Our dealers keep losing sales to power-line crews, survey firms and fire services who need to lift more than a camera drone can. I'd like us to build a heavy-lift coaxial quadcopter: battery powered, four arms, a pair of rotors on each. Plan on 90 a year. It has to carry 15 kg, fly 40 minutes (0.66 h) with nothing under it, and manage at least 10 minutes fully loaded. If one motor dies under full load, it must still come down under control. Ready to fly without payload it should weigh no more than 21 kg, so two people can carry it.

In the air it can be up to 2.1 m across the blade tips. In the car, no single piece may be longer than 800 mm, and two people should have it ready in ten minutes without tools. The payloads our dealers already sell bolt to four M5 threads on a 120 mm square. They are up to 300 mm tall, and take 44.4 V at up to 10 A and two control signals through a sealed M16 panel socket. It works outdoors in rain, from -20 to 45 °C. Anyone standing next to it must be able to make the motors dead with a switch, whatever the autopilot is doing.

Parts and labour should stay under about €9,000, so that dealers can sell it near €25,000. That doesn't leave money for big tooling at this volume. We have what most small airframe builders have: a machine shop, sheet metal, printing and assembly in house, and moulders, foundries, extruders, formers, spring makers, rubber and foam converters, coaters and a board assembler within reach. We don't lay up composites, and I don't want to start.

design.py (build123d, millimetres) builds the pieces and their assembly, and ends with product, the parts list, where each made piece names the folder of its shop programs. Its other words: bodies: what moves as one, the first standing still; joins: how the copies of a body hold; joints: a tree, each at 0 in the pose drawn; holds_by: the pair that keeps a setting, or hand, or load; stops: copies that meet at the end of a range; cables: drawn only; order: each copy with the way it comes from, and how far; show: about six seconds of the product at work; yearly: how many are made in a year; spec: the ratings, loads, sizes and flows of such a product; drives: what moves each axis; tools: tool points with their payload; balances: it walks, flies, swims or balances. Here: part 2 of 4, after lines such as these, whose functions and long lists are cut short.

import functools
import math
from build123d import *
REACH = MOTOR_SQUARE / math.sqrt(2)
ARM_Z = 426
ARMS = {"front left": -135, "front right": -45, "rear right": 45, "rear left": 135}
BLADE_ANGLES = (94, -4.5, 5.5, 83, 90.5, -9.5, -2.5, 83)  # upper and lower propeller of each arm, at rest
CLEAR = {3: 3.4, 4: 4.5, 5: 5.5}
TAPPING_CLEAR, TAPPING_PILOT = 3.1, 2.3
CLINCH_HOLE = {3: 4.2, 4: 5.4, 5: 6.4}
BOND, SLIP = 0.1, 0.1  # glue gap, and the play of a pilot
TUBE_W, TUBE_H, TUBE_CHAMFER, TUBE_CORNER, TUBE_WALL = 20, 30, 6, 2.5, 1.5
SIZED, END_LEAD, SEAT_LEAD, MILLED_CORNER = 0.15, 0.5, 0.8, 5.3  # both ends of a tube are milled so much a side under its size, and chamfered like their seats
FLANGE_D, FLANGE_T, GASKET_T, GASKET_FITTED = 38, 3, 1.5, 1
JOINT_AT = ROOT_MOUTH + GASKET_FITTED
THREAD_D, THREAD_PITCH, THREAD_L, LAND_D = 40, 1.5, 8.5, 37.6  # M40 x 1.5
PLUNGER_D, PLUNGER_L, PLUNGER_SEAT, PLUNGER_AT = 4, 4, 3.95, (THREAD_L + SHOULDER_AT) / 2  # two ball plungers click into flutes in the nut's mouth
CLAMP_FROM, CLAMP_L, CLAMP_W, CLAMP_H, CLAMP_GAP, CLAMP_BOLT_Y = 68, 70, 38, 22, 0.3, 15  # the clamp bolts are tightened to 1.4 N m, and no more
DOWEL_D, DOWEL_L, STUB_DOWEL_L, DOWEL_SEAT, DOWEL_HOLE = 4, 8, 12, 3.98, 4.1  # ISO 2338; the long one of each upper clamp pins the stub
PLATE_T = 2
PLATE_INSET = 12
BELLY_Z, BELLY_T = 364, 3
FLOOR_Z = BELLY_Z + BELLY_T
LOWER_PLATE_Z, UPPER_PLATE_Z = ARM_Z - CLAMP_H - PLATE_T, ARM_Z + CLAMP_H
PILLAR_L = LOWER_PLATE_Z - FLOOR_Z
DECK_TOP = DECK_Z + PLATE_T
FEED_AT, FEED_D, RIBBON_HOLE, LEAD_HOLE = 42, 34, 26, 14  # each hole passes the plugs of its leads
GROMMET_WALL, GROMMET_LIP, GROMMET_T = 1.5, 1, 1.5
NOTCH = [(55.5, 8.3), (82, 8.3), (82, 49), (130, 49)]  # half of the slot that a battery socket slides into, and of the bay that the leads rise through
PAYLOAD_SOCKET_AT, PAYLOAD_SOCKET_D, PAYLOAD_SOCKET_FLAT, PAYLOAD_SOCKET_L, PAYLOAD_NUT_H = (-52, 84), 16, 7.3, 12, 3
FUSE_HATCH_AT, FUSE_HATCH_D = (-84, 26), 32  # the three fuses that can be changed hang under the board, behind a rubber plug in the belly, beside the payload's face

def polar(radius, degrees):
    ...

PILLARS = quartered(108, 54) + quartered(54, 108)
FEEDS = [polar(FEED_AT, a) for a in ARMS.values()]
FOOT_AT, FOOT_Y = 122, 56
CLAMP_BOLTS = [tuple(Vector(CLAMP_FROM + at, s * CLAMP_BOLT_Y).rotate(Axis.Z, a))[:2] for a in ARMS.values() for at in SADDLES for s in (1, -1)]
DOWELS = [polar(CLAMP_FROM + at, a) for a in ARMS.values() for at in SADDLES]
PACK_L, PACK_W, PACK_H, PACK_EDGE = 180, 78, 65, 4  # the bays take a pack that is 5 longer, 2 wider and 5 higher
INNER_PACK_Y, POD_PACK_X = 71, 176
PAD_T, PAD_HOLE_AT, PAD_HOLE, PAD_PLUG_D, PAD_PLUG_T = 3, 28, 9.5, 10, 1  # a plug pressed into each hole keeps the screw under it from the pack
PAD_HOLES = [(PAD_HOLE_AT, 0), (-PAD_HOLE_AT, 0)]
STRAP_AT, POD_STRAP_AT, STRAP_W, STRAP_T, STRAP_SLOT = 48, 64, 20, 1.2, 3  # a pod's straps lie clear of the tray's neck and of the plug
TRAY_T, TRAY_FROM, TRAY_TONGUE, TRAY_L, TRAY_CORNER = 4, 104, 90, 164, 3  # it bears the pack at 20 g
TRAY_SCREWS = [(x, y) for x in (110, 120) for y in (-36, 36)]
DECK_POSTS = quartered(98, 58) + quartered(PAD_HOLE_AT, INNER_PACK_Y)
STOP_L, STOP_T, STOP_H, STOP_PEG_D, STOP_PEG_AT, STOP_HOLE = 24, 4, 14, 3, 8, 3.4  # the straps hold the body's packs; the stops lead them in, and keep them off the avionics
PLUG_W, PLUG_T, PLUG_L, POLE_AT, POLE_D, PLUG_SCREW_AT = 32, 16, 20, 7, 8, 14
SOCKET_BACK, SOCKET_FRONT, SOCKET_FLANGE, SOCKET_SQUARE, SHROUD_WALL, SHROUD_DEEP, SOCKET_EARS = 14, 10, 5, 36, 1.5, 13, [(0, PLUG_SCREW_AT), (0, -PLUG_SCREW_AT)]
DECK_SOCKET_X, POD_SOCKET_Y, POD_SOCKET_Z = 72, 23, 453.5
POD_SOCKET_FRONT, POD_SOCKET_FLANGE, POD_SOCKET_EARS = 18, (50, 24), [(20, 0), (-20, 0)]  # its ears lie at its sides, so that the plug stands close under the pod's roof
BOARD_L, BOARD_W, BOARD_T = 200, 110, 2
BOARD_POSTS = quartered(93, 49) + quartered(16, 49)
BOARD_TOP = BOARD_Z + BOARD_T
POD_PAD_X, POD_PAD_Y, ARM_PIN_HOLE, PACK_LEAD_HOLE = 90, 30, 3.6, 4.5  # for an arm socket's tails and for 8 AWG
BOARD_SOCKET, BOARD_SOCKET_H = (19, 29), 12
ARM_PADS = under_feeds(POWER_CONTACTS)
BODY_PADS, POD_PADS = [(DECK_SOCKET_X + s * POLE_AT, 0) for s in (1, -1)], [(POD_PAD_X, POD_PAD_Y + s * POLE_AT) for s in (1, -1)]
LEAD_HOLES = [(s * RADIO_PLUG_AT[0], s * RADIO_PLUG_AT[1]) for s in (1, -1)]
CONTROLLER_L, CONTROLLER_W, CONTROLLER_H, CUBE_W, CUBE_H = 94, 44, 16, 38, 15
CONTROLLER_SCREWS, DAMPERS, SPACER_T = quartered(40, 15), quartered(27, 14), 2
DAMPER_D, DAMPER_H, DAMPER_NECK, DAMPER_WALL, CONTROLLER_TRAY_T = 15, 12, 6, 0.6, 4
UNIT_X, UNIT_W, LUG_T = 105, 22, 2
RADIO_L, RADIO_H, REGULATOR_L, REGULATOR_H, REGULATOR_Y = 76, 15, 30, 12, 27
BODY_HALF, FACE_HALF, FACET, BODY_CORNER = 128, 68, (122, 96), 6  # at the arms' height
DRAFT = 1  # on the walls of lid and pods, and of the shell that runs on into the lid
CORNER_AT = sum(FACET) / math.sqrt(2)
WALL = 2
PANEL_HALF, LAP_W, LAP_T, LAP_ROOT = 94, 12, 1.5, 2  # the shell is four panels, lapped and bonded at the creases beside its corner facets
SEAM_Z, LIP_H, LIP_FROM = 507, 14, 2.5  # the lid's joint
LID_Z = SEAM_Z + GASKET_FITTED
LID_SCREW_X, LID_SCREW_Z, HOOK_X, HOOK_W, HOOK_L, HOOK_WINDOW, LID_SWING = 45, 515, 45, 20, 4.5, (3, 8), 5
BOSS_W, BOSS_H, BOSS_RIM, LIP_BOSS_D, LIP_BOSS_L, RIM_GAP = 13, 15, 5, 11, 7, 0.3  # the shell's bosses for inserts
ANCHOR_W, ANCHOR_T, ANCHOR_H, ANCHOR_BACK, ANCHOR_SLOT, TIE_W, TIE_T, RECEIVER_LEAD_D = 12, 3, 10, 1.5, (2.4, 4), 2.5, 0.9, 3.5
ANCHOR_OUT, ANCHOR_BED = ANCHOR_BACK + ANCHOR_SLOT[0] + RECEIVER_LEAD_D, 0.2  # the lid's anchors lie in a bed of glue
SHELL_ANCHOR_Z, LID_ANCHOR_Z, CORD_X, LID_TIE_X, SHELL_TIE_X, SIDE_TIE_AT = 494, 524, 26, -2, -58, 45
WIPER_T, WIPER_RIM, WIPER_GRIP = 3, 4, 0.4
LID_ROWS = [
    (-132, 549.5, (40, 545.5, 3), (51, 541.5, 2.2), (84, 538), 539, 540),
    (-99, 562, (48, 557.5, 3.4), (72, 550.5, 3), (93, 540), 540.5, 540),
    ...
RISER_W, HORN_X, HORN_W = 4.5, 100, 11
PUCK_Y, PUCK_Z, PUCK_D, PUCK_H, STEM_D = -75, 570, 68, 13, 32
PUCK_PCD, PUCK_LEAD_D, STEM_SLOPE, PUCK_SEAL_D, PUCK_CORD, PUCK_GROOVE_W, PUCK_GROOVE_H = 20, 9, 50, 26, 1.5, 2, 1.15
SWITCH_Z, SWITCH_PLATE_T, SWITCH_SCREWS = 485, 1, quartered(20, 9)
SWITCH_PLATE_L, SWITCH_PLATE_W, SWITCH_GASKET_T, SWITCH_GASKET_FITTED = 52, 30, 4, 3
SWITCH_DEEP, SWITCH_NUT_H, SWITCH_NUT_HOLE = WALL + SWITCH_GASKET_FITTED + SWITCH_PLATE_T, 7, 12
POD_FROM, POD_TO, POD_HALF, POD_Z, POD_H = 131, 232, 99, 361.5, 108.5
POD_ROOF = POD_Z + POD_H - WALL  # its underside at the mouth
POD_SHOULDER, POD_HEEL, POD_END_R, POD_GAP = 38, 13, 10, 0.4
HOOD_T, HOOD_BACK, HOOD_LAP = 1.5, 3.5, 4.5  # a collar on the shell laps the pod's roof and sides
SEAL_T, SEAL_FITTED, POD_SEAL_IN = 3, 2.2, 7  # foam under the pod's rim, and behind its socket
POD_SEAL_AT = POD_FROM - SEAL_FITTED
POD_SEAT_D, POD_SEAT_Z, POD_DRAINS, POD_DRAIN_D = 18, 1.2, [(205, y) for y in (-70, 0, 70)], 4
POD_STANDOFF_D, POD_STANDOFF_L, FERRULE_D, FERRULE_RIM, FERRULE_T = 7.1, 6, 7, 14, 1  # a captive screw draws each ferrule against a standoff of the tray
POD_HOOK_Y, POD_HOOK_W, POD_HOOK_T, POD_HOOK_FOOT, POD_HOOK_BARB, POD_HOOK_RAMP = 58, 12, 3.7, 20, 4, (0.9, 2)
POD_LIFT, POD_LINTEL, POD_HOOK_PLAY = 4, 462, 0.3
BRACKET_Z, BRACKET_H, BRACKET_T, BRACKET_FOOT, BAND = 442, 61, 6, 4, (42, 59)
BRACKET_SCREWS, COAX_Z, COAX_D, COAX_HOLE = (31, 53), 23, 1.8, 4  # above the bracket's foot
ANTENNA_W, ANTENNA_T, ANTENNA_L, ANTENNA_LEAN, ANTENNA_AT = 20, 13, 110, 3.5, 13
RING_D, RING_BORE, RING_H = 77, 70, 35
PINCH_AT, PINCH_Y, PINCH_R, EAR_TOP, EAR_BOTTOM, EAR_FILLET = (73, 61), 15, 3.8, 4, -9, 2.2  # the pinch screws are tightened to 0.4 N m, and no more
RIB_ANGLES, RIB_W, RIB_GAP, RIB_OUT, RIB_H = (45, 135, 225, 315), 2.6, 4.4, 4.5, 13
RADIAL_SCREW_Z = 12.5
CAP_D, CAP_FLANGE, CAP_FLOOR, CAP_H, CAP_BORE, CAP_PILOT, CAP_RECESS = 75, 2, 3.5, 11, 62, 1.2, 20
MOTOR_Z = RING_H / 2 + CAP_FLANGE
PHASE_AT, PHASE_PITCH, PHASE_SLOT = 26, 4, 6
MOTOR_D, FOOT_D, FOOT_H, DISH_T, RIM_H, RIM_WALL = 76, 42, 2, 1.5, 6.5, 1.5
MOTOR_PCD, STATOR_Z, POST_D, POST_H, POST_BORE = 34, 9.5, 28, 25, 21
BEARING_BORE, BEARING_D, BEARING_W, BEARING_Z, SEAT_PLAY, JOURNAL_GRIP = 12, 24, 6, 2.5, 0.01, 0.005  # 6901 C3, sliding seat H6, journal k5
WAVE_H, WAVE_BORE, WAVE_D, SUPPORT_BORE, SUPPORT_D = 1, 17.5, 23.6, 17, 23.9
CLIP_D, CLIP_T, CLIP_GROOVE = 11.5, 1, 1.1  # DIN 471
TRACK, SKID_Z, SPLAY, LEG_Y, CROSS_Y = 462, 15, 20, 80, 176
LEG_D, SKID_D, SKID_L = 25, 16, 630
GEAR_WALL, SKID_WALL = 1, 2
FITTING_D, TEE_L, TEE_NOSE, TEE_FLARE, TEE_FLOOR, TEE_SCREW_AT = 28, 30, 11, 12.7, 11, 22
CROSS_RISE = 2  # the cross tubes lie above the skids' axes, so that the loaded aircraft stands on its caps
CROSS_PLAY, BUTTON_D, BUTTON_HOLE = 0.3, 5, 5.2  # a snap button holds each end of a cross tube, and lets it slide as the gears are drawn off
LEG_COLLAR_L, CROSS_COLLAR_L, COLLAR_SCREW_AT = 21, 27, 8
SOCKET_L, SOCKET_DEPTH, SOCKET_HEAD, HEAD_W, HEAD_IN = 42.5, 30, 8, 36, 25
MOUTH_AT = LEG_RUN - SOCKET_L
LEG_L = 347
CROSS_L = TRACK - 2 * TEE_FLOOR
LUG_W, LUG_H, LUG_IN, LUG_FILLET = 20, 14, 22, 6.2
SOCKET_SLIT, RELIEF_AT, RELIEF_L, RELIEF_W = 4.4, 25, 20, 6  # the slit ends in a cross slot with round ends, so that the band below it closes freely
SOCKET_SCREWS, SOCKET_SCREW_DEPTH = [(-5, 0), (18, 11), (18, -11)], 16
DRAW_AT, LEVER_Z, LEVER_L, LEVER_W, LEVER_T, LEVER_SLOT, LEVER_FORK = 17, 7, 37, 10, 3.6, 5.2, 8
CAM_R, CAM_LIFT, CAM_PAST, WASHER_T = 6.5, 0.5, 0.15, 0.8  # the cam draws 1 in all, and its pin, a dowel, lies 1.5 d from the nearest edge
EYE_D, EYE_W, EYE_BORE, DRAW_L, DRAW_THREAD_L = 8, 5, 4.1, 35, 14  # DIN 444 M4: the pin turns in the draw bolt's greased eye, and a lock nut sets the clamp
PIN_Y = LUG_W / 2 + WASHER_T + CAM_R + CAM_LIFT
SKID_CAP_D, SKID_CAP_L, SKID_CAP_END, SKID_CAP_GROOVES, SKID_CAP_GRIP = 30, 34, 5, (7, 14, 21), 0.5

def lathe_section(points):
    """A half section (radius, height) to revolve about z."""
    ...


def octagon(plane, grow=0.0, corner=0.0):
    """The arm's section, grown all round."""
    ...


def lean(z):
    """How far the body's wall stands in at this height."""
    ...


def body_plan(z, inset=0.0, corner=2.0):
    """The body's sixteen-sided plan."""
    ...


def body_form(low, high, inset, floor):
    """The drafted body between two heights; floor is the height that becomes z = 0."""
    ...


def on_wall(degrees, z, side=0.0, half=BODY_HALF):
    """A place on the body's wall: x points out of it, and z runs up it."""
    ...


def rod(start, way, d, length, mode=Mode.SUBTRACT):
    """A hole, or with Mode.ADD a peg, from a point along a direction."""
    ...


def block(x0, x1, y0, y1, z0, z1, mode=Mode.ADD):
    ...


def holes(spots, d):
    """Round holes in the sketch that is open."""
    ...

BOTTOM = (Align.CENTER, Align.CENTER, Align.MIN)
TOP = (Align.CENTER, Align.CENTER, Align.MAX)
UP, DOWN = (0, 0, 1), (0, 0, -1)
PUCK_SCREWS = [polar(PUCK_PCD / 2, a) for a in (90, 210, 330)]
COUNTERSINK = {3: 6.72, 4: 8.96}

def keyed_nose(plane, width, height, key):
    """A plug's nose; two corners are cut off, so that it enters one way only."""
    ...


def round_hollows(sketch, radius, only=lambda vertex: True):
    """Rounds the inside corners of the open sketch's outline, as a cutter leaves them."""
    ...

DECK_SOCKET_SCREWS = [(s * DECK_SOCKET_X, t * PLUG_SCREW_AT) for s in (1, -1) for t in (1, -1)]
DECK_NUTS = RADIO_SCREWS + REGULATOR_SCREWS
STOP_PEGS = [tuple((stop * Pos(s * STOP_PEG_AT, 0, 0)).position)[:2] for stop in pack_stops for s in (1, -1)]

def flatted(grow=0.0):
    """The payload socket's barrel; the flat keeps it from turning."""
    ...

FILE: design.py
def make_main_plate():
    with BuildPart() as plate:
        with BuildSketch() as plan:
            add(body_plan(0, PLATE_INSET))
            with PolarLocations(0, 2):
                Polygon(*[(x, -y) for x, y in NOTCH], *NOTCH[::-1], align=None, mode=Mode.SUBTRACT)
            fillet([v for v in plan.vertices() if round(abs(v.Y)) == NOTCH[2][1] and abs(v.X) < 110], 8)
            fillet([v for v in plan.vertices() if abs(v.Y) < NOTCH[0][1] + 1 or round(abs(v.Y)) == NOTCH[2][1] and abs(v.X) > 110], 2)
            with PolarLocations(93, 2, 90):
                RectangleRounded(26, 76, 8, mode=Mode.SUBTRACT)
            holes(FEEDS, FEED_D)
            holes([(0, 0)], RIBBON_HOLE)
            holes(PILLARS + DECK_SOCKET_SCREWS, CLEAR[4])
            holes(CLAMP_BOLTS, CLINCH_HOLE[4])
            holes(DOWELS, DOWEL_HOLE)
            holes(DECK_POSTS, CLINCH_HOLE[3])
        extrude(amount=PLATE_T)
    return plate.part


def make_deck():
    with BuildPart() as deck:
        with BuildSketch():
            add(body_plan(0, PLATE_INSET))
            with GridLocations(2 * STRAP_AT, 2 * INNER_PACK_Y, 2, 2):
                with GridLocations(0, PACK_W + STRAP_SLOT, 1, 2):
                    RectangleRounded(STRAP_W + 2, STRAP_SLOT, 0.8, mode=Mode.SUBTRACT)
            with GridLocations(0, 2 * INNER_PACK_Y, 1, 2):
                RectangleRounded(36, 56, 8, mode=Mode.SUBTRACT)
                with GridLocations(130, 0, 2, 1):
                    RectangleRounded(36, 50, 8, mode=Mode.SUBTRACT)
            with GridLocations(2 * DECK_SOCKET_X, 0, 2, 1):
                RectangleRounded(PLUG_W + 2, PLUG_T + 2, 3, mode=Mode.SUBTRACT)
            holes([(0, 0)], RIBBON_HOLE)
            holes(LEAD_HOLES, LEAD_HOLE)
            holes(DECK_POSTS, CLEAR[3])
            holes(DECK_NUTS, CLINCH_HOLE[3])
            holes(DAMPERS, DAMPER_NECK)
            holes(STOP_PEGS, STOP_HOLE)
        extrude(amount=PLATE_T)
    return deck.part


def make_controller_tray():
    with BuildPart() as tray:
        with BuildSketch():
            RectangleRounded(CONTROLLER_L - 2, CONTROLLER_W, 4)
            holes([(0, 0)], RIBBON_HOLE)
            holes(CONTROLLER_SCREWS, CLEAR[3])
            holes(DAMPERS, DAMPER_NECK)
        extrude(amount=CONTROLLER_TRAY_T)
    return tray.part


def make_pack_stop():
    """Its pegs are bonded in the deck; the chamfers lead the pack in."""
    with BuildPart() as stop:
        with BuildSketch():
            RectangleRounded(STOP_L, STOP_T, 1.5)
        extrude(amount=STOP_H)
        chamfer(stop.faces().sort_by(Axis.Z)[-1].edges(), 1)
        for s in (1, -1):
            rod((s * STOP_PEG_AT, 0, 0), DOWN, STOP_PEG_D, PLATE_T, Mode.ADD)
    return stop.part


POD_SCREWS = [(POD_PACK_X, s * PAD_HOLE_AT) for s in (1, -1)]


def make_battery_tray():
    """About the aircraft's centre: the tongue lies on the belly plate, and the pack on the leaf."""
    with BuildPart() as tray:
        with BuildSketch() as plan:
            half, tongue, neck, tip = TRAY_L / 2, TRAY_TONGUE / 2, POD_PACK_X - PACK_W / 2 - STRAP_SLOT, POD_PACK_X + PACK_W / 2 + STRAP_SLOT
            side = [(TRAY_FROM, tongue), (neck, tongue), (neck, half), (tip, half)]
            Polygon(*[(x, -y) for x, y in side], *side[::-1], align=None)
            fillet(plan.vertices(), TRAY_CORNER)
            with Locations((POD_PACK_X, 0)):  # notches for the straps
                with GridLocations(tip - neck, 2 * POD_STRAP_AT, 2, 2):
                    RectangleRounded(2 * STRAP_SLOT, STRAP_W + 2, 0.8, mode=Mode.SUBTRACT)
            with Locations((POD_PACK_X, 0)):
                RectangleRounded(54, 36, 8, mode=Mode.SUBTRACT)
                with GridLocations(0, 112, 1, 2):
                    RectangleRounded(54, 34, 8, mode=Mode.SUBTRACT)
            holes(TRAY_SCREWS, CLINCH_HOLE[4])
            holes(POD_SCREWS, POD_STANDOFF_D)
        extrude(amount=TRAY_T)
    return tray.part


def make_battery_pad():
    with BuildPart() as pad:
        with BuildSketch():
            RectangleRounded(TRAY_L, PACK_W - 4, 6)
            holes(PAD_HOLES, PAD_HOLE)
        extrude(amount=PAD_T)
    return pad.part


def make_pad_plug():
    with BuildPart() as plug:
        Cylinder(PAD_PLUG_D / 2, PAD_PLUG_T, align=TOP)
    return plug.part


def make_battery():
    with BuildPart() as pack:
        Box(PACK_L, PACK_W, PACK_H, align=BOTTOM)
        fillet(pack.edges(), PACK_EDGE)
    return pack.part


def strap_round(plate):
    """Round pack, pad and a plate so thick; z = 0 is the plate's top."""
    with BuildPart() as strap:
        with BuildSketch(Plane.YZ) as loop:
            for grow, mode in ((STRAP_T, Mode.ADD), (0, Mode.SUBTRACT)):
                with BuildSketch(mode=mode) as side:
                    with Locations((0, -plate - grow)):
                        Rectangle(PACK_W + 2 * grow, plate + PAD_T + PACK_H + 2 * grow, align=(Align.CENTER, Align.MIN))
                    fillet(side.vertices().group_by(Axis.Y)[-1], PACK_EDGE + grow)
        extrude(loop.sketch, STRAP_W / 2, both=True)
    return strap.part


def make_battery_strap():
    return strap_round(PLATE_T)


def make_pod_strap():
    return strap_round(TRAY_T)


def panel_socket(front, flange, ears):
    """Its flange lies behind the panel at z = 0, and its pins stand back in a keyed shroud."""
    floor = front - SHROUD_DEEP
    with BuildPart() as socket:
        with BuildSketch(Plane.XY.offset(front)):
            RectangleRounded(PLUG_W, PLUG_T, 2)
        extrude(amount=-SOCKET_FRONT - SOCKET_BACK)
        with BuildSketch():
            RectangleRounded(*flange, 3)
            holes(ears, 4)
        extrude(amount=-SOCKET_FLANGE)
        extrude(keyed_nose(Plane.XY.offset(floor), PLUG_W - 2 * SHROUD_WALL, PLUG_T - 2 * SHROUD_WALL, 3), SHROUD_DEEP, dir=UP, mode=Mode.SUBTRACT)
        for s in (1, -1):
            rod((s * POLE_AT, 0, floor), UP, POLE_D, SHROUD_DEEP - 2, Mode.ADD)
    return socket.part


def make_battery_socket():
    return panel_socket(SOCKET_FRONT, (SOCKET_SQUARE, SOCKET_SQUARE), SOCKET_EARS)


def make_pod_socket():
    return panel_socket(POD_SOCKET_FRONT, POD_SOCKET_FLANGE, POD_SOCKET_EARS)


def make_socket_gasket():
    """As cut; it is bonded inside the shell round a window, and a pod's socket squeezes it by a quarter."""
    with BuildPart() as gasket:
        with BuildSketch():
            RectangleRounded(*POD_SOCKET_FLANGE, 3)
            RectangleRounded(PLUG_W, PLUG_T, 2, mode=Mode.SUBTRACT)
            holes(POD_SOCKET_EARS, CLEAR[4])
        extrude(amount=SEAL_T)
    return gasket.part


def make_battery_plug():
    """On the pack's own leads: its live contacts are sleeves, sunk in the nose."""
    with BuildPart() as plug:
        with BuildSketch():
            RectangleRounded(PLUG_W, PLUG_T, 2)
        extrude(amount=PLUG_L)
        extrude(keyed_nose(Plane.XY, PLUG_W - 2 * SHROUD_WALL - 0.2, PLUG_T - 2 * SHROUD_WALL - 0.2, 3), SHROUD_DEEP - 0.5, dir=DOWN)
        for s in (1, -1):
            rod((s * POLE_AT, 0, 0), DOWN, POLE_D, SHROUD_DEEP)
    return plug.part


def make_payload_socket():
    """Its flange lies under the belly plate at z = 0, and its mouth looks down."""
    r = PAYLOAD_SOCKET_D / 2
    with BuildPart() as socket:
        extrude(flatted(), PAYLOAD_SOCKET_L, dir=UP)
        revolve(lathe_section([(0, 0), (r + 2, 0), (r + 2, -2), (r, -2), (r, -8), (r - 1.5, -8), (r - 1.5, -4), (0, -4)]), Axis.Z)
        for x, y, d in ((2.5, 0, 2), (-2.5, 0, 2), (2, 3.5, 1), (-2, 3.5, 1), (0, -4, 1)):
            rod((x, y, -4), UP, d, 8)
    return socket.part


def make_distribution_board():
    with BuildPart() as board:
        with BuildSketch():
            RectangleRounded(BOARD_L, BOARD_W, 4)
            holes(BOARD_POSTS, 3.2)
            holes([pad for pair in ARM_PADS for pad in pair], ARM_PIN_HOLE)
            holes([(s * x, s * y) for s in (1, -1) for x, y in BODY_PADS + POD_PADS], PACK_LEAD_HOLE)
        extrude(amount=BOARD_T)
    return board.part


def make_flight_controller():
    with BuildPart() as unit:
        with BuildSketch():
            RectangleRounded(CONTROLLER_L, CONTROLLER_W, 3)
        extrude(amount=CONTROLLER_H)
        with BuildSketch(Plane.XY.offset(CONTROLLER_H)):
            RectangleRounded(CUBE_W, CUBE_W, 3)
        extrude(amount=CUBE_H)
        with BuildSketch(Plane.XY.offset(CONTROLLER_H)):  # its keyed sockets
            with GridLocations(66, 0, 2, 1):
                with GridLocations(8, 18, 3, 2):
                    Rectangle(4.5, 13)
        extrude(amount=-1, mode=Mode.SUBTRACT)
        block(-9, 9, -2.2, 2.2, 0, 4, Mode.SUBTRACT)
        for x, y in CONTROLLER_SCREWS:
            rod((x, y, 0), UP, 3, 6)
    return unit.part


def cased_unit(length, height):
    """A finned case along y with a lug at each end."""
    with BuildPart() as unit:
        with BuildSketch():
            RectangleRounded(UNIT_W, length, 2)
        extrude(amount=height)
        with BuildSketch(Plane.XY.offset(height)):
            with GridLocations(4, 0, 4, 1):
                Rectangle(2, length - 8)
        extrude(amount=-1.5, mode=Mode.SUBTRACT)
        with BuildSketch():
            SlotCenterToCenter(length + 8, 8, rotation=90)
            holes([(0, length / 2 + 4), (0, -length / 2 - 4)], CLEAR[3])
        extrude(amount=LUG_T)
    return unit.part


def make_radio():
    return cased_unit(RADIO_L, RADIO_H)


def make_regulator():
    return cased_unit(REGULATOR_L, REGULATOR_H)

def make_damper():
    """A hollow ball, as the controller's weight leaves it; its two heads are pulled through tray and deck."""
    neck = DAMPER_NECK / 2
    upper, lower = ([(0, s * (plate + GROMMET_T)), (neck, s * (plate + GROMMET_T)), (neck + GROMMET_LIP, s * plate), (neck, s * plate)]
                    for s, plate in ((1, DAMPER_H / 2 + CONTROLLER_TRAY_T), (-1, DAMPER_H / 2 + PLATE_T)))
    with BuildPart() as damper:
        Sphere(DAMPER_D / 2)
        Box(DAMPER_D + 1, DAMPER_D + 1, DAMPER_H, mode=Mode.INTERSECT)
        revolve(lathe_section(upper + lower[::-1]), Axis.Z)
        with BuildPart(mode=Mode.SUBTRACT):
            Sphere(DAMPER_D / 2 - DAMPER_WALL)
            Box(DAMPER_D, DAMPER_D, DAMPER_H - 2 * DAMPER_WALL, mode=Mode.INTERSECT)
        Hole(neck - DAMPER_WALL)
    return damper.part


def make_pillar():
    with BuildPart() as pillar:
        with BuildSketch():
            RegularPolygon(4, 6, major_radius=False)
        extrude(amount=PILLAR_L)
        rod((0, 0, 0), UP, 4, 10)
        rod((0, 0, PILLAR_L), DOWN, 4, 10)
    return pillar.part


# ==== Covers

INSERT_D, INSERT_L = {3: 4, 4: 5}, {3: 5, 4: 6}
ANTENNA_ARMS = (ARMS["front right"], ARMS["rear left"])
ALONG_X, BACK_X = Location(Plane.YZ), Location(Plane((0, 0, 0), x_dir=(0, -1, 0), z_dir=(-1, 0, 0)))
brackets = [on_wall(a, BRACKET_Z, half=CORNER_AT) for a in ANTENNA_ARMS]
lid_screws = [on_wall(90, LID_SCREW_Z, s * LID_SCREW_X) * ALONG_X for s in (-1, 1)]
pod_sockets = [on_wall(a, POD_SOCKET_Z, POD_SOCKET_Y) * ALONG_X for a in (0, 180)]
switch_face = on_wall(180, SWITCH_Z) * ALONG_X
foot_bosses = [Rot(0, 0, a) * Pos(FOOT_AT, s * FOOT_Y, FLOOR_Z) for a in (0, 90, 180, 270) for s in (1, -1)]
lid_anchors = [on_wall(-90, LID_ANCHOR_Z, x) * Pos(-WALL - ANCHOR_BED, 0, 0) for x in (CORD_X, LID_TIE_X)]
shell_anchors = [on_wall(a, SHELL_ANCHOR_Z, side) * Pos(-WALL, 0, 0) for a, side in ((-90, CORD_X), (-90, SHELL_TIE_X), (180, SIDE_TIE_AT))]
# Holes square to the shell's wall: place, with z out of the wall, and diameter
SHELL_HOLES = [
    *[(bracket * Pos(0, 0, z) * ALONG_X, d) for bracket in brackets for z, d in zip((*BRACKET_SCREWS, COAX_Z), (TAPPING_CLEAR, TAPPING_CLEAR, COAX_HOLE))],
    *[(socket * Pos(*ear), CLEAR[4]) for socket in pod_sockets for ear in POD_SOCKET_EARS], *[(switch_face * Pos(*spot), CLEAR[4]) for spot in SWITCH_SCREWS],
    (switch_face, SWITCH_NUT_HOLE)]
LID_HOLES = [(screw, CLEAR[4]) for screw in lid_screws] + [(Pos(x, PUCK_Y + y, PUCK_Z), CLEAR[3]) for x, y in PUCK_SCREWS] + [(Pos(0, PUCK_Y, PUCK_Z), PUCK_LEAD_D)]


def drill_through(spots_, floor):
    for place, d in spots_:
        add(Pos(0, 0, -floor) * place * Solid.make_cylinder(d / 2, 6, Plane((0, 0, 0.5), z_dir=DOWN)), mode=Mode.SUBTRACT)


def shell_form(wall=0.0, beyond=0.0):
    """The shell's outside with its shoulder and lip, or the room in it."""
    with BuildPart() as form:
        add(body_form(FLOOR_Z + RIM_GAP - beyond, SEAM_Z - wall, wall, FLOOR_Z))
        add(body_form(SEAM_Z - wall, SEAM_Z + LIP_H + beyond, LIP_FROM + wall, FLOOR_Z))
        if wall:
            with BuildPart():  # a chamfer inside the step
                extrude(body_plan(SEAM_Z - wall - FLOOR_Z, LIP_FROM + 0.15 * wall + lean(SEAM_Z), 3), 0.9 * wall, taper=45)
    return form.part


def shell_windows():
    """Each face's place, and its windows seen from outside: a pod's socket, tray and hooks, the lid's hooks, and the arms."""
    with BuildSketch() as side:
        with Locations((POD_SOCKET_Y, POD_SOCKET_Z - FLOOR_Z)):
            RectangleRounded(PLUG_W + 0.6, PLUG_T + 0.6, 2.3)
        RectangleRounded(TRAY_TONGUE + 6, 2 * TRAY_T + 1, 2.2)
        with Locations(*[(s * POD_HOOK_Y, POD_LINTEL - FLOOR_Z) for s in (1, -1)]):
            RectangleRounded(POD_HOOK_W + 2, POD_HOOK_T + POD_LIFT + 3 * POD_HOOK_PLAY, 0.5, align=(Align.CENTER, Align.MAX))
    with BuildSketch() as front:
        with Locations(*[(s * HOOK_X, sum(HOOK_WINDOW) / 2) for s in (1, -1)]):
            RectangleRounded(HOOK_W + 5, HOOK_WINDOW[1] - HOOK_WINDOW[0], 2.2)
    faces = [*[(a, BODY_HALF, FLOOR_Z, side.sketch) for a in (0, 180)], (-90, BODY_HALF - LIP_FROM, SEAM_Z, front.sketch),
             *[(a, CORNER_AT, ARM_Z, octagon(Plane.XY, 0.5, TUBE_CORNER)) for a in ARMS.values()]]
    return [(Rot(0, 0, a) * Pos(half - lean(z), 0, z - FLOOR_Z) * Rot(0, DRAFT, 0) * ALONG_X, windows) for a, half, z, windows in faces]


@functools.cache
def whole_shell():
    """About the aircraft's centre; z = 0 is the belly plate's top."""
    own = Pos(0, 0, -FLOOR_Z)
    with BuildPart() as shell:
        add(shell_form())
        with PolarLocations(0, 2):
            add(pod_collar())
        add(shell_form(WALL, 1), mode=Mode.SUBTRACT)
        with Locations(*[own * boss for boss in foot_bosses]):
            add(foot_boss())
        with Locations(*[own * place for place in shell_anchors]):
            add(anchor(WALL / 2))
        with Locations(*[own * screw * Pos(0, 0, -LIP_FROM - LIP_BOSS_L) for screw in lid_screws]):
            Cylinder(LIP_BOSS_D / 2, LIP_BOSS_L - WALL / 2, align=BOTTOM)
            Cylinder(INSERT_D[4] / 2, LIP_BOSS_L + 1, align=BOTTOM, mode=Mode.SUBTRACT)
        for place, windows in shell_windows():
            extrude(place * windows, 6, both=True, mode=Mode.SUBTRACT)
        drill_through(SHELL_HOLES, FLOOR_Z)
    return shell.part


def shell_slice(x0, x1, y0=-2 * BODY_HALF, y1=2 * BODY_HALF):
    """Keeps what lies between these bounds."""
    block(x0, x1, y0, y1, -1, SEAM_Z + LIP_H, Mode.INTERSECT)


@functools.cache
def shell_laps():
    """The right panel's two flanges, on which the front and the rear panel are bonded."""
    with BuildPart() as laps:
        for wall, x0, x1 in ((WALL + BOND, PANEL_HALF - LAP_W, PANEL_HALF), (WALL / 2, PANEL_HALF, PANEL_HALF + LAP_ROOT)):
            with BuildPart():
                add(shell_form(wall))
                shell_slice(x0, x1)
        add(shell_form(WALL + BOND + LAP_T, 1), mode=Mode.SUBTRACT)
    return laps.part


def side_panel(degrees):
    """It has two corner facets and a pod's collar."""
    with BuildPart() as panel:
        add(whole_shell(), rotation=(0, 0, degrees))
        shell_slice(PANEL_HALF, 2 * BODY_HALF)
        add(shell_laps())
    return panel.part


def end_panel(degrees):
    with BuildPart() as panel:
        add(whole_shell(), rotation=(0, 0, degrees))
        shell_slice(BOND - PANEL_HALF, PANEL_HALF - BOND, y0=0)
    return panel.part


def make_right_shell():
    return side_panel(0)


def make_left_shell():
    return side_panel(180)


def make_rear_shell():
    return end_panel(0)


def make_front_shell():
    return end_panel(180)


def foot_boss():
    """On the shell's wall, which lies toward +x; its insert takes a screw from under the belly plate."""
    wall = BODY_HALF - WALL - lean(FLOOR_Z) - FOOT_AT
    with BuildPart() as boss:
        with BuildSketch(Plane.XZ):
            Polygon((-BOSS_RIM, 0), (wall + WALL / 2, 0), (wall + WALL / 2, BOSS_H), (1, BOSS_H), (-BOSS_RIM, BOSS_H - 4), align=None)
        extrude(amount=BOSS_W / 2, both=True)
        Hole(INSERT_D[3] / 2)
    return boss.part


def anchor(sunk=0.0):
    """A slotted shelf for a cord or a cable tie, on a wall that lies toward +x; its back is sunk so far in that wall."""
    with BuildPart() as shelf:
        block(-ANCHOR_OUT, sunk, -ANCHOR_W / 2, ANCHOR_W / 2, 0, ANCHOR_T)
        block(-ANCHOR_BACK, sunk, -ANCHOR_W / 2, ANCHOR_W / 2, 0, ANCHOR_H)
        block(-ANCHOR_BACK - ANCHOR_SLOT[0], -ANCHOR_BACK, -ANCHOR_SLOT[1] / 2, ANCHOR_SLOT[1] / 2, 0, ANCHOR_T, Mode.SUBTRACT)
    return shelf.part


def make_lid_anchor():
    return anchor()


def make_cable_tie():
    """Round an anchor's bar and the lead that lies on it."""
    with BuildPart() as tie:
        with BuildSketch(Plane.XZ) as loop:
            for grow, mode in ((TIE_T, Mode.ADD), (0, Mode.SUBTRACT)):
                with BuildSketch(mode=mode) as side:
                    with Locations((RECEIVER_LEAD_D / 2 - ANCHOR_OUT, -grow)):
                        Rectangle(RECEIVER_LEAD_D + 2 * grow, ANCHOR_T + RECEIVER_LEAD_D + 2 * grow, align=(Align.CENTER, Align.MIN))
                    fillet(side.vertices().group_by(Axis.Y)[-1], 1.5 + grow)
        extrude(loop.sketch, TIE_W / 2, both=True)
    return tie.part


def pod_arch(plane, outer, inner, foot):
    """A band round the pod's sides and roof, between two distances out from its mouth's outline; heights are from the belly plate's top."""
    with BuildSketch(plane) as arch:
        for grow, mode in ((outer, Mode.ADD), (inner, Mode.SUBTRACT)):
            with BuildSketch(mode=mode) as outline:
                with Locations((0, foot)):
                    Rectangle(2 * (POD_HALF + grow), POD_Z + POD_H - FLOOR_Z + grow - foot, align=(Align.CENTER, Align.MIN))
                fillet(outline.vertices().group_by(Axis.Y)[-1], POD_END_R + grow)
    return arch.sketch


def pod_collar():
    """It fills the shell's facets out to a flat seat for the seal; its hood laps the pod's mouth, and sheds the wall's water over it."""
    seat, hood = Plane.YZ.offset(POD_SEAL_AT), POD_GAP + HOOD_T
    with BuildPart() as collar:
        extrude(pod_arch(seat, 0, -POD_SEAL_IN, RIM_GAP), POD_SEAL_AT - FACET[0] + 8, dir=(-1, 0, 0))
        extrude(pod_arch(seat, hood, -POD_SEAL_IN, RIM_GAP), HOOD_BACK, dir=(-1, 0, 0))
        extrude(pod_arch(seat, hood, POD_GAP, RIM_GAP), SEAL_FITTED + HOOD_LAP, dir=(1, 0, 0))
    return collar.part


def make_pod_seal():
    """As cut; it is bonded on the collar's seat, and the pod's rim squeezes it by a quarter."""
    with BuildPart() as seal:
        extrude(pod_arch(Plane.XY, POD_GAP / 2, -POD_SEAL_IN, POD_Z + POD_END_R - FLOOR_Z), SEAL_T, dir=UP)
    return seal.part


def make_lid_hook():
    """Bonded to the lid's front wall; x = 0 is the outside and z = 0 the seam. It goes through a window in the shell's lip, and the lid swings shut about it."""
    tip, (sill, lintel) = -WALL - HOOK_L, HOOK_WINDOW
    with BuildPart() as hook:
        with BuildSketch(Plane.XZ):
            Polygon((-WALL, sill + 1), (-WALL, lintel), (tip + 2.5, lintel), (tip, lintel - 1.5), (tip, sill + 1), align=None)
        extrude(amount=HOOK_W / 2, both=True)
    return hook.part


def make_arm_wiper():
    """Bonded behind an arm's window at z = 0; it is stretched round the stub, and keeps the rain out."""
    with BuildPart() as wiper:
        extrude(octagon(Plane.XY, WIPER_RIM, TUBE_CORNER), WIPER_T, dir=UP)
        extrude(octagon(Plane.XY, -WIPER_GRIP, TUBE_CORNER - WIPER_GRIP), WIPER_T, dir=UP, mode=Mode.SUBTRACT)
    return wiper.part


def lid_line(row):
    """Half way across the lid: the crown, two creases, a valley, a horn and the edge."""
    y, crown, (x1, z1, step1), (x2, z2, step2), (x3, z3), horn, edge = row
    return [Vector(x, y, z - LID_Z) for x, z in (
        (0, crown), (x1, z1), (x1 + RISER_W, z1 - step1), (x2, z2), (x2 + RISER_W, z2 - step2), (x3, z3), (HORN_X, horn), (HORN_X + HORN_W, horn), (BODY_HALF + 3, edge))]


def lid_section(k, wall):
    """The lid's section at a row; with a wall, that of the room under it."""
    before, line, after = (lid_line(LID_ROWS[min(max(j, 0), len(LID_ROWS) - 1)]) for j in (k - 1, k, k + 1))
    under = [(b - a).normalized().cross(Vector(0, -1, 0)) for a, b in zip(line, line[1:])]
    mitres = [Vector(DOWN), *[(a + b) / (1 + a.dot(b)) for a, b in zip(under, under[1:])], Vector(0, 0, 1 / under[-1].Z)]
    bulges = (0, 0.4, 0, 0, 0, max(line[6].Z - line[5].Z, 0) / 4, (line[8].Z - line[7].Z) / 6)
    line = [spot + wall * math.hypot(1, (b.Z - a.Z) / (b.Y - a.Y)) * mitre for spot, mitre, a, b in zip(line, mitres, before, after)]

    def at(side, spot, rise=0.0):
        return Vector(side * spot.X, spot.Y, spot.Z + rise)

    top = [Edge.make_spline([at(-1, line[1]), at(1, line[0]), at(1, line[1])], parameters=[0, 1, 2])]
    top += [Edge.make_spline([at(side, a), at(side, (a + b) / 2, bulge), at(side, b)], parameters=[0, 1, 2]) for side in (1, -1) for a, b, bulge in zip(line[1:], line[2:], bulges)]
    corners = [at(1, line[-1]), at(1, line[-1], -line[-1].Z - 12), at(-1, line[-1], -line[-1].Z - 12), at(-1, line[-1])]
    return Wire([Edge.make_line(a, b) for a, b in zip(corners, corners[1:])] + top)


def lid_form(wall=0.0, beyond=0.0):
    """The lid's outside with the receiver's plinth, or the room under it."""
    slope, rise = math.radians(STEM_SLOPE), 14
    plinth, seat = STEM_D / 2 - wall * math.tan(slope / 2), PUCK_Z - LID_Z - wall
    with BuildPart() as form:
        add(Solid.make_loft([lid_section(k, wall) for k in range(len(LID_ROWS))]))
        add(body_form(LID_Z - beyond, PUCK_Z + 5, wall, LID_Z), mode=Mode.INTERSECT)
        with Locations((0, PUCK_Y, seat)):
            Cone(plinth + rise / math.tan(slope), plinth, rise, align=TOP)
    return form.part


def make_lid():
    """z = 0 is its rim."""
    with BuildPart() as lid:
        add(lid_form())
        add(lid_form(WALL, 1), mode=Mode.SUBTRACT)
        drill_through(LID_HOLES, LID_Z)
    return lid.part


def make_lid_gasket():
    """As cut; the lid's rim squeezes it by a third."""
    with BuildPart() as gasket:
        extrude(body_plan(0, lean(SEAM_Z) + 0.1, 4.5), GASKET_T)
        extrude(body_plan(0, lean(SEAM_Z) + LIP_FROM - 0.1), GASKET_T, mode=Mode.SUBTRACT)
    return gasket.part


def pod_form(wall=0.0, beyond=0.0):
    """The pod's outside, or the room in it; z = 0 is the underside of its mouth."""
    mouth, out, slope = POD_FROM - beyond, POD_TO - wall, math.tan(math.radians(DRAFT))

    def corner(x, side):
        return x, POD_H / 2 + side * (POD_H / 2 - wall - (x - POD_FROM) * slope)

    with BuildPart() as form:
        with BuildSketch(Plane.XZ) as side:
            with BuildLine():
                Polyline(corner(out - 6, 1), corner(mouth, 1), corner(mouth, -1), corner(out - 6, -1))
                ThreePointArc(corner(out - 6, -1), corner(out, 0), corner(out - 6, 1))
            make_face()
            heel, shoulder = side.vertices().group_by(Axis.X)[-1].sort_by(Axis.Y)
            fillet(shoulder, POD_SHOULDER - wall)
            fillet(side.vertices().sort_by_distance(heel)[0], POD_HEEL - wall)
        extrude(amount=POD_HALF + 1, both=True)
        for s in (1, -1):
            split(bisect_by=Plane((POD_FROM, s * (POD_HALF - wall), 0), z_dir=(slope, s, 0)), keep=Keep.BOTTOM)
        fillet([e for e in form.edges() if abs(e.center().Y) > POD_HALF / 2 and e.center().X > POD_FROM + 1], POD_END_R - wall)
    return form.part


def make_battery_pod():
    with BuildPart() as pod:
        add(pod_form())
        add(pod_form(WALL, 1), mode=Mode.SUBTRACT)
        for x, y in POD_SCREWS:
            rod((x, y, 0), UP, POD_SEAT_D, POD_SEAT_Z)
            rod((x, y, 0), UP, FERRULE_D, 6)
        for x, y in POD_DRAINS:
            rod((x, y, 0), UP, POD_DRAIN_D, 6)
    return pod.part


def make_pod_hook():
    """Bonded under the pod's roof, which begins at its origin; it reaches under the seal and through a window, and its barb stands behind the shell's wall."""
    slope, (draw, ramp) = math.tan(math.radians(DRAFT)), POD_HOOK_RAMP
    shank, heel = POD_LINTEL - POD_HOOK_PLAY - POD_ROOF, 1 + POD_HOOK_FOOT
    tip, under = shank + POD_LIFT, shank - POD_HOOK_T
    wall = BODY_HALF - WALL - lean(POD_ROOF + tip - ramp) - POD_FROM
    with BuildPart() as hook:
        with BuildSketch(Plane.XZ):
            Polygon((1, -slope), (1, shank), (wall, shank), (wall, tip - ramp), (wall - draw, tip), (wall - POD_HOOK_BARB, tip), (wall - POD_HOOK_BARB, under),
                    (heel / 2, under), (heel, -2), (heel, -heel * slope), align=None)
        extrude(amount=POD_HOOK_W / 2, both=True)
    return hook.part


def switch_panel(thickness, middle_hole):
    with BuildPart() as panel:
        with BuildSketch():
            RectangleRounded(SWITCH_PLATE_L, SWITCH_PLATE_W, 3)
            holes([(0, 0)], middle_hole)
            holes(SWITCH_SCREWS, CLINCH_HOLE[3])
        extrude(amount=thickness)
    return panel.part


def make_switch_plate():
    return switch_panel(SWITCH_PLATE_T, 6.2)


def make_switch_gasket():
    """As cut; the plate squeezes it by a quarter against the shell, until the screws seat on the standoffs."""
    return switch_panel(SWITCH_GASKET_T, SWITCH_NUT_HOLE)


def make_puck():
    r, inner, outer = PUCK_D / 2, PUCK_SEAL_D / 2, PUCK_SEAL_D / 2 + PUCK_GROOVE_W
    with BuildPart() as puck:
        revolve(lathe_section([(0, 0), (inner, 0), (inner, PUCK_GROOVE_H), (outer, PUCK_GROOVE_H), (outer, 0), (STEM_D / 2, 0),
                               (r - 7, 1.5), (r, 5.5), (r, PUCK_H - 3.5), (r - 2, PUCK_H - 1.8), (r - 16, PUCK_H), (0, PUCK_H)]), Axis.Z)
        for x, y in PUCK_SCREWS:
            rod((x, y, 0), UP, 3, 7)
    return puck.part


ANTENNA_SEAT = Pos(ANTENNA_AT, 0, BRACKET_FOOT) * Rot(0, ANTENNA_LEAN, 0)


def make_antenna():
    with BuildPart() as antenna:
        Box(ANTENNA_T, ANTENNA_W, ANTENNA_L, align=BOTTOM)
        fillet(antenna.edges().group_by(Axis.Z)[-1].filter_by(Axis.Y), 4)
        for side in (1, -1):
            with BuildSketch(Plane.XZ.offset(side * ANTENNA_W / 2)):
                with Locations((0, ANTENNA_L / 2 - 1)):
                    SlotOverall(ANTENNA_L - 16, 6, rotation=90)
            extrude(amount=2, both=True, mode=Mode.SUBTRACT)
        rod((0, 0, 0), UP, 3, 7)
    return antenna.part


def make_antenna_bracket():
    """x = 0 lies on the body's corner facet."""
    half = ANTENNA_W / 2
    with BuildPart() as bracket:
        block(0, BRACKET_T, -half - 2, half + 2, 0, BRACKET_H)
        rod((0, 0, BRACKET_SCREWS[0]), (1, 0, 0), 7, BRACKET_T + 1.6, Mode.ADD)
        with Locations(ANTENNA_SEAT):
            with Locations((-2, 0, 0)):
                Box(ANTENNA_T + 4, ANTENNA_W + 4, 3, align=TOP)
            with Locations((-2.5, 0, BAND[0] - BRACKET_FOOT)):
                Box(ANTENNA_T + 8.5, ANTENNA_W + 4, BAND[1] - BAND[0], align=BOTTOM)
            Box(ANTENNA_T + 0.4, ANTENNA_W + 0.4, ANTENNA_L, align=BOTTOM, mode=Mode.SUBTRACT)
            Cylinder(CLEAR[3] / 2, 6, align=TOP, mode=Mode.SUBTRACT)
        for z in BRACKET_SCREWS:
            rod((0, 0, z), (1, 0, 0), TAPPING_PILOT, ANTENNA_AT)
        rod((0, 0, COAX_Z), (1, 0, 0), COAX_HOLE, BRACKET_T + 1)
    return bracket.part


# ==== Landing gear

LEG_BORE, CROSS_BORE, SKID_BORE = LEG_D + BOND, LEG_D + CROSS_PLAY, SKID_D + BOND
BELLY_FACE = Pos(0, 0, SOCKET_L) * Rot(0, -SPLAY, 0)  # on a socket, whose x points inboard


def make_leg_socket():
    """z runs up the leg from the mouth; the head is cut off at the belly's angle."""
    r, neck = FITTING_D / 2, SOCKET_L - SOCKET_HEAD
    with BuildPart() as socket:
        Cylinder(r, neck, align=BOTTOM)
        with BuildSketch() as lugs:
            Circle(r)
            Rectangle(LUG_IN, LUG_W, align=(Align.MIN, Align.CENTER))
            round_hollows(lugs, LUG_FILLET)
            fillet(lugs.vertices().group_by(Axis.X)[-1], 1)
        extrude(amount=LUG_H)
        with BuildSketch(Plane.XY.offset(neck)) as head:
            with Locations((-r, 0)):
                Rectangle(r + HEAD_IN, HEAD_W, align=(Align.MIN, Align.CENTER))
            fillet(head.vertices().group_by(Axis.X)[0], r)
            fillet(head.vertices().group_by(Axis.X)[-1], 5)
        extrude(amount=30)
        split(bisect_by=Plane(BELLY_FACE), keep=Keep.BOTTOM)
        revolve(lathe_section([(0, 0), (LEG_BORE / 2 + 0.4, 0), (LEG_BORE / 2, 0.4), (LEG_BORE / 2, SOCKET_DEPTH), (0, SOCKET_DEPTH)]), Axis.Z, mode=Mode.SUBTRACT)
        block(0, LUG_IN, -SOCKET_SLIT / 2, SOCKET_SLIT / 2, 0, RELIEF_AT, Mode.SUBTRACT)
        with BuildSketch(Plane.YZ):
            with Locations((0, RELIEF_AT)):
                SlotOverall(RELIEF_L, RELIEF_W)
        extrude(amount=r, mode=Mode.SUBTRACT)
        rod((DRAW_AT, -LUG_W, LEVER_Z), (0, 1, 0), CLEAR[4], 2 * LUG_W)
        with Locations(BELLY_FACE):
            with Locations(*SOCKET_SCREWS):
                Cylinder(2, SOCKET_SCREW_DEPTH, align=TOP, mode=Mode.SUBTRACT)
    return socket.part


def make_leg_lever():
    """About its pin, shut: the cam bears toward +y just past its highest point. The handle lies on the socket, and its tip stands 9 off it, for a finger."""
    cam, face, tip = Vector(CAM_PAST, CAM_LIFT), PIN_Y - FITTING_D / 2 - 0.03, LEVER_T / 2 - LEVER_L
    with BuildPart() as lever:
        with BuildSketch() as side:
            with BuildLine():
                Polyline((tip, face), (0, face), cam + Vector(0, -CAM_R), (-DRAW_AT, face - LEVER_T), (tip, face - LEVER_T))
                ThreePointArc((tip, face - LEVER_T), (-LEVER_L, face - LEVER_T / 2), (tip, face))
            make_face()
            with Locations(cam):
                Circle(CAM_R)
            round_hollows(side, EAR_FILLET)
            Circle(DOWEL_SEAT / 2, mode=Mode.SUBTRACT)
        extrude(amount=LEVER_W / 2, both=True)
        block(-LEVER_FORK, 10, -10, 10, -LEVER_SLOT / 2, LEVER_SLOT / 2, Mode.SUBTRACT)
    return lever.part


def make_draw_bolt():
    """An eye bolt, about its eye; the shank runs along y."""
    with BuildPart() as bolt:
        Cylinder(EYE_D / 2, EYE_W)
        rod((0, 0, 0), (0, 1, 0), 4, DRAW_L, Mode.ADD)
        chamfer(bolt.faces().sort_by(Axis.Y)[-1].edges(), 0.35)
        Hole(EYE_BORE / 2)
    return bolt.part


def tee(bore, rise, hole):
    """The tube runs up z, and the skid along y, so far to the side of it. A screw in the nose pins it to the skid."""
    r, skid = FITTING_D / 2, Vector(rise, 0)
    right, left = (Vector(s * (r + 0.5), TEE_FLARE) - skid for s in (1, -1))
    start, end = (Vector(*polar(TEE_NOSE, math.degrees(math.atan2(p.Y, p.X) - s * math.acos(TEE_NOSE / p.length)))) for s, p in ((1, right), (-1, left)))
    with BuildPart() as fitting:
        with BuildSketch(Plane.XZ.move(Pos(skid))):
            with BuildLine():
                ThreePointArc(start, (0, -TEE_NOSE), end)
                Polyline(start, right, (right.X, TEE_L), (left.X, TEE_L), left, end)
            make_face()
            Circle(SKID_BORE / 2, mode=Mode.SUBTRACT)
        extrude(amount=FITTING_D, both=True)
        revolve(lathe_section([(0, -TEE_NOSE - 1), (r, -TEE_NOSE - 1), (r, TEE_L - 0.4), (r - 0.4, TEE_L), (bore / 2 + 0.3, TEE_L), (bore / 2, TEE_L - 0.3),
                               (bore / 2, TEE_FLOOR), (0, TEE_FLOOR)]), Axis.Z, mode=Mode.INTERSECT)
        rod((0, 0, TEE_SCREW_AT), (-1, 0, 0), hole, FITTING_D)
        rod(skid, DOWN, 3, FITTING_D)
    return fitting.part


def make_tee():
    return tee(LEG_BORE, 0, TAPPING_CLEAR)


def make_cross_tee():
    return tee(CROSS_BORE, CROSS_RISE, BUTTON_HOLE)


def make_snap_button():
    """A V of spring strip in the cross tube; its button stands along -x at z = 0."""
    width, strip = 6, 0.4
    wall = math.sqrt((LEG_D / 2 - GEAR_WALL) ** 2 - (width / 2) ** 2) - strip / 2
    with BuildPart() as button:
        with BuildSketch(Plane.XZ):
            with BuildLine():
                FilletPolyline((-wall, -4), (-wall, 4), (0, 34), (wall, 4), (wall, 0), radius=2)
                offset(amount=strip / 2)
            make_face()
        extrude(amount=width / 2, both=True)
        rod((-wall, 0, 0), (-1, 0, 0), BUTTON_D, FITTING_D / 2 + 2 - wall, Mode.ADD)
        fillet(button.faces().sort_by(Axis.X)[0].edges(), 1.5)
    return button.part


def collar(length):
    r, bore = FITTING_D / 2, LEG_BORE / 2
    with BuildPart() as ring:
        revolve(lathe_section([(bore + 0.3, 0), (r - 0.4, 0), (r, 0.4), (r, length - 0.4), (r - 0.4, length), (bore + 0.3, length), (bore, length - 0.3), (bore, 0.3)]), Axis.Z)
        rod((0, 0, COLLAR_SCREW_AT), (1, 0, 0), TAPPING_CLEAR, FITTING_D)
    return ring.part


def make_leg_collar():
    return collar(LEG_COLLAR_L)


def make_cross_collar():
    return collar(CROSS_COLLAR_L)


# Holes in each tube: distance along it, degrees round it from x, and diameter
LEG_HOLES = [(TEE_SCREW_AT - TEE_FLOOR, 180, TAPPING_PILOT), *[(MOUTH_AT - LEG_COLLAR_L + COLLAR_SCREW_AT - TEE_FLOOR, a, TAPPING_PILOT) for a in (90, 270)]]
CROSS_HOLES = [(CROSS_L / 2 + s * (TRACK / 2 - at), 180, d) for s in (1, -1) for at, d in ((TEE_SCREW_AT, BUTTON_HOLE), (TEE_L + COLLAR_SCREW_AT, TAPPING_PILOT))]
SKID_HOLES = [(SKID_L / 2 + s * y, a, 3.2) for s in (1, -1) for y, a in ((CROSS_Y, 180), (LEG_Y, 90 + SPLAY))]


def gear_tube(d, wall, length, pilots):
    with BuildPart() as tube:
        Cylinder(d / 2, length, align=BOTTOM)
        chamfer(tube.edges().filter_by(GeomType.CIRCLE), END_LEAD)
        Hole(d / 2 - wall)
        for z, way, pilot_d in pilots:
            rod((0, 0, z), (*polar(1, way), 0), pilot_d, d)
    return tube.part


def make_leg_tube():
    return gear_tube(LEG_D, GEAR_WALL, LEG_L, LEG_HOLES)


def make_cross_tube():
    return gear_tube(LEG_D, GEAR_WALL, CROSS_L, CROSS_HOLES)


def make_skid_tube():
    return gear_tube(SKID_D, SKID_WALL, SKID_L, SKID_HOLES)


def make_skid_cap():
    """z runs outward from its mouth."""
    r = SKID_CAP_D / 2
    with BuildPart() as cap:
        Cylinder(r, SKID_CAP_L, align=BOTTOM)
        fillet(cap.edges().sort_by(Axis.Z)[-1], 7)
        fillet(cap.edges().sort_by(Axis.Z)[0], 3)
        with Locations(*[(0, 0, z) for z in SKID_CAP_GROOVES]):
            Torus(r + 0.2, 1.2, mode=Mode.SUBTRACT)
        Cylinder((SKID_D - SKID_CAP_GRIP) / 2, SKID_CAP_L - SKID_CAP_END, align=BOTTOM, mode=Mode.SUBTRACT)
    return cap.part


# ==== Standard parts

@functools.cache
def make_screw(head, d, length):
    """head: cap (ISO 4762), button (ISO 7380), sunk (ISO 10642), pan (tapping) or thumb (DIN 653)."""
    r = d / 2
    if head == "sunk":
        crown = COUNTERSINK[d] / 2
        outline, top = [(r, r - crown), (crown, 0)], 0
    else:
        crown, top = {("cap", 3): (2.75, 3), ("cap", 4): (3.5, 4), ("button", 3): (2.85, 1.65), ("button", 4): (3.8, 2.2), ("pan", 2.9): (2.8, 2.4), ("thumb", 4): (8, 3.5)}[head, d]
        domed = head in ("button", "pan")
        outline = [(r, 0), (crown, 0), *([(crown, 0.2 * top), (0.8 * crown, 0.7 * top), (0.45 * crown, top)] if domed else [(crown, top - 0.3), (crown - 0.3, top)])]
    with BuildPart() as screw:
        revolve(lathe_section([(0, -length), (r - 0.35, -length), (r, 0.35 - length), *outline, (0, top)]), Axis.Z)
        if head != "thumb":
            with BuildSketch(Plane.XY.offset(top)):
                RegularPolygon((0.39 if head == "cap" else 0.32) * d, 6, major_radius=False)
            extrude(amount=-0.35 * d, mode=Mode.SUBTRACT)
    return screw.part


@functools.cache
def make_ring(bore, *steps):
    """Washers, bearing rings, inserts and clinch nuts; each step is (diameter, from, to)."""
    with BuildPart() as ring:
        for d, low, high in steps:
            rod((0, 0, low), UP, d, high - low, Mode.ADD)
        Hole(bore / 2)
    return ring.part


def make_dowel(length):
    with BuildPart() as dowel:
        Cylinder(DOWEL_D / 2, length, align=BOTTOM)
        chamfer(dowel.edges().filter_by(GeomType.CIRCLE), 0.3)
    return dowel.part

def make_set_screw():
    with BuildPart() as screw:
        revolve(lathe_section([(0, 0), (1.5, 0), (1.5, -3.65), (1.15, -4), (0, -4)]), Axis.Z)
        with BuildSketch():
            RegularPolygon(0.75, 6, major_radius=False)
        extrude(amount=-1.5, mode=Mode.SUBTRACT)
    return screw.part


def bearing_ring(half):
    """From the lower half of its section."""
    with BuildPart() as ring:
        revolve(lathe_section(half + [(r, BEARING_W - z) for r, z in half[::-1]]), Axis.Z)
    return ring.part


def make_outer_ring():
    """With its shields, which lie a little below its faces, and run in the inner ring's grooves."""
    return bearing_ring([(BEARING_D / 2, 0), (10.4, 0), (10.4, 0.3), (8.15, 0.3), (8.15, 0.6), (7.7, 0.6), (7.7, 0.8), (8.15, 0.8)])


def make_inner_ring():
    return bearing_ring([(BEARING_BORE / 2, 0), (7.9, 0), (7.9, 0.4), (7.5, 0.4), (7.5, 1), (7.9, 1)])


def make_o_ring(bore, cord):
    with BuildPart() as ring:
        Torus((bore + cord) / 2, cord / 2)
    return ring.part


def make_clinch_nut(d):
    body, height = {3: (6.3, 1.5), 4: (7.9, 2), 5: (8.7, 2)}[d]
    return make_ring(d, (CLINCH_HOLE[d], -0.9, 0), (body, 0, height))


def make_lock_nut():
    """ISO 10511 M4."""
    with BuildPart() as nut:
        add(make_panel_nut(4, 7, 3.2))
        revolve(lathe_section([(2, 3.2), (3.3, 3.2), (3.3, 4.5), (2.8, 5), (2, 5)]), Axis.Z)
    return nut.part


def make_circlip():
    with BuildPart() as clip:
        with BuildSketch():
            with Locations((-0.4, 0)):
                Circle(7.15)
            with GridLocations(0, 4.4, 1, 2):
                with Locations((7, 0)):
                    Circle(1.7)
                    Circle(0.85, mode=Mode.SUBTRACT)
            Circle(CLIP_D / 2, mode=Mode.SUBTRACT)
            Rectangle(9, 1, align=(Align.MIN, Align.CENTER), mode=Mode.SUBTRACT)
        extrude(amount=CLIP_T)
    return clip.part


def make_toggle_switch():
    with BuildPart() as switch:
        block(-6.5, 6.5, -5.7, 5.7, -10, 0)
        for y in (-2.4, 2.4):
            block(-5, 5, y - 0.4, y + 0.4, -15, -10)
        rod((0, 0, 0), UP, 6, 9, Mode.ADD)
        revolve(lathe_section([(0, 9), (1.3, 9), (1.8, 20), (1, 21), (0, 21)]), Axis.Z)
    return switch.part


def make_panel_nut(d, flats, height):
    with BuildPart() as nut:
        with BuildSketch():
            RegularPolygon(flats / 2, 6, major_radius=False)
            Circle(d / 2, mode=Mode.SUBTRACT)
        extrude(amount=height)
    return nut.part


@functools.cache
def make_grommet(hole):
    """For a hole in a plate that lies on z = 0."""
    return make_ring(hole - 2 * GROMMET_WALL, (hole + 2 * GROMMET_LIP, -GROMMET_T, 0), (hole, 0, PLATE_T), (hole + 2 * GROMMET_LIP, PLATE_T, PLATE_T + GROMMET_T))


def make_fuse_cover():
    """A blind grommet for the belly plate, which lies on z = 0."""
    r, bore = FUSE_HATCH_D / 2, FUSE_HATCH_D / 2 - GROMMET_WALL
    with BuildPart() as cover:
        revolve(lathe_section([(0, -GROMMET_T), (r + 2, -GROMMET_T), (r + 2, 0), (r, 0), (r, BELLY_T), (r + GROMMET_LIP, BELLY_T), (r - 0.5, BELLY_T + GROMMET_T),
                               (bore, BELLY_T + GROMMET_T), (bore, 0), (0, 0)]), Axis.Z)
    return cover.part


def make_phase_grommet():
    """Its flange is caught between motor plate and motor base, and it lines the slot in both."""
    with BuildPart() as grommet:
        for width, low, high, mode in ((PHASE_SLOT, -CAP_FLOOR, FOOT_H + DISH_T, Mode.ADD), (PHASE_SLOT + 3, 0, FOOT_H, Mode.ADD), (PHASE_SLOT - 2, -CAP_FLOOR, RIM_H, Mode.SUBTRACT)):
            with BuildSketch(Plane.XY.offset(low)):
                SlotCenterToCenter(2 * PHASE_PITCH, width, rotation=90)
            extrude(amount=high - low, mode=mode)
    return grommet.part


# ==== Places

FLIP = Rot(180, 0, 0)
arms = [Pos(0, 0, ARM_Z) * Rot(0, 0, a) for a in ARMS.values()]
root_clamps = [arm * Pos(CLAMP_FROM, 0, 0) * turn * ALONG_X for turn in (FLIP, Location()) for arm in arms]  # lower, upper
mounts = [arm * Pos(REACH, 0, 0) for arm in arms]
motors = [mount * turn * Pos(0, 0, MOTOR_Z) for mount in mounts for turn in (Location(), FLIP)]  # upper, lower
rotors = [motor * Rot(0, 0, (angle - a) * way) for motor, angle, (a, way) in zip(motors, BLADE_ANGLES, [(a, way) for a in ARMS.values() for way in (1, -1)])]
bearing_seats = [motor * Pos(0, 0, z) for motor in motors for z in (BEARING_Z, POST_H - BEARING_W)]
foot_room, top_room = Pos(0, 0, BEARING_Z + BEARING_W), Pos(0, 0, POST_H - BEARING_W - WAVE_H)
wave_washers, support_rings = ([motor * rooms[k % 2] for k, motor in enumerate(motors)] for rooms in ((top_room, foot_room), (foot_room, top_room)))
radial_screws = [motor * Rot(0, 0, a) * Pos(RING_D / 2, 0, RADIAL_SCREW_Z - MOTOR_Z) * ALONG_X for motor in motors for a in RIB_ANGLES]
sides = [Location(), Rot(0, 0, 180)]  # right, left
skids = [side * Pos(-TRACK / 2, 0, SKID_Z) for side in sides]  # left, right; x points inboard
legs = [skid * Pos(0, y, 0) * Rot(0, SPLAY, 0) for skid in skids for y in (-LEG_Y, LEG_Y)]
crossings = [skid * Pos(0, y, CROSS_RISE) * Rot(0, 90, 0) for skid in skids for y in (-CROSS_Y, CROSS_Y)]
sockets = [leg * Pos(0, 0, MOUTH_AT) for leg in legs]
lever_pins = [socket * Pos(DRAW_AT, -PIN_Y, LEVER_Z) for socket in sockets]
leg_collars = [socket * Pos(0, 0, -LEG_COLLAR_L) * Rot(0, 0, -90 if k < 2 else 90) for k, socket in enumerate(sockets)]
cross_collars = [crossing * Pos(0, 0, TEE_L) * Rot(0, 0, 180) for crossing in crossings]
skid_ends = [[Pos(s * TRACK / 2, t * (SKID_L / 2 + SKID_CAP_END - SKID_CAP_L), SKID_Z) * Rot(-90 * t, 0, 0) for s in (-1, 1)] for t in (-1, 1)]  # front, rear
packs = [side * Pos(0, -INNER_PACK_Y, DECK_TOP) for side in sides] + [side * Pos(POD_PACK_X, 0, FLOOR_Z + TRAY_T) * Rot(0, 0, 90) for side in sides]
socket_panels = [side * Pos(DECK_SOCKET_X, 0, UPPER_PLATE_Z + PLATE_T) for side in sides] + pod_sockets
battery_sockets = [panel * Pos(0, 0, -behind) for panel, behind in zip(socket_panels, 2 * [PLATE_T] + 2 * [WALL + SEAL_FITTED])]
battery_plugs = [socket * Pos(0, 0, front) for socket, front in zip(battery_sockets, 2 * [SOCKET_FRONT] + 2 * [POD_SOCKET_FRONT])]
pod_hooks = [side * Pos(POD_FROM, s * POD_HOOK_Y, POD_ROOF) for side in sides for s in (1, -1)]
board_sockets = [arm * Pos(FEED_AT, 0, BOARD_TOP + BOARD_SOCKET_H - ARM_Z) * Rot(0, -90, 0) for arm in arms]
payload_socket = Pos(*PAYLOAD_SOCKET_AT, BELLY_Z)
plungers = [arm * Pos(JOINT_AT + PLUNGER_AT, s * LAND_D / 2, 0) * Rot(-90 * s, 0, 0) for arm in arms for s in (1, -1)]
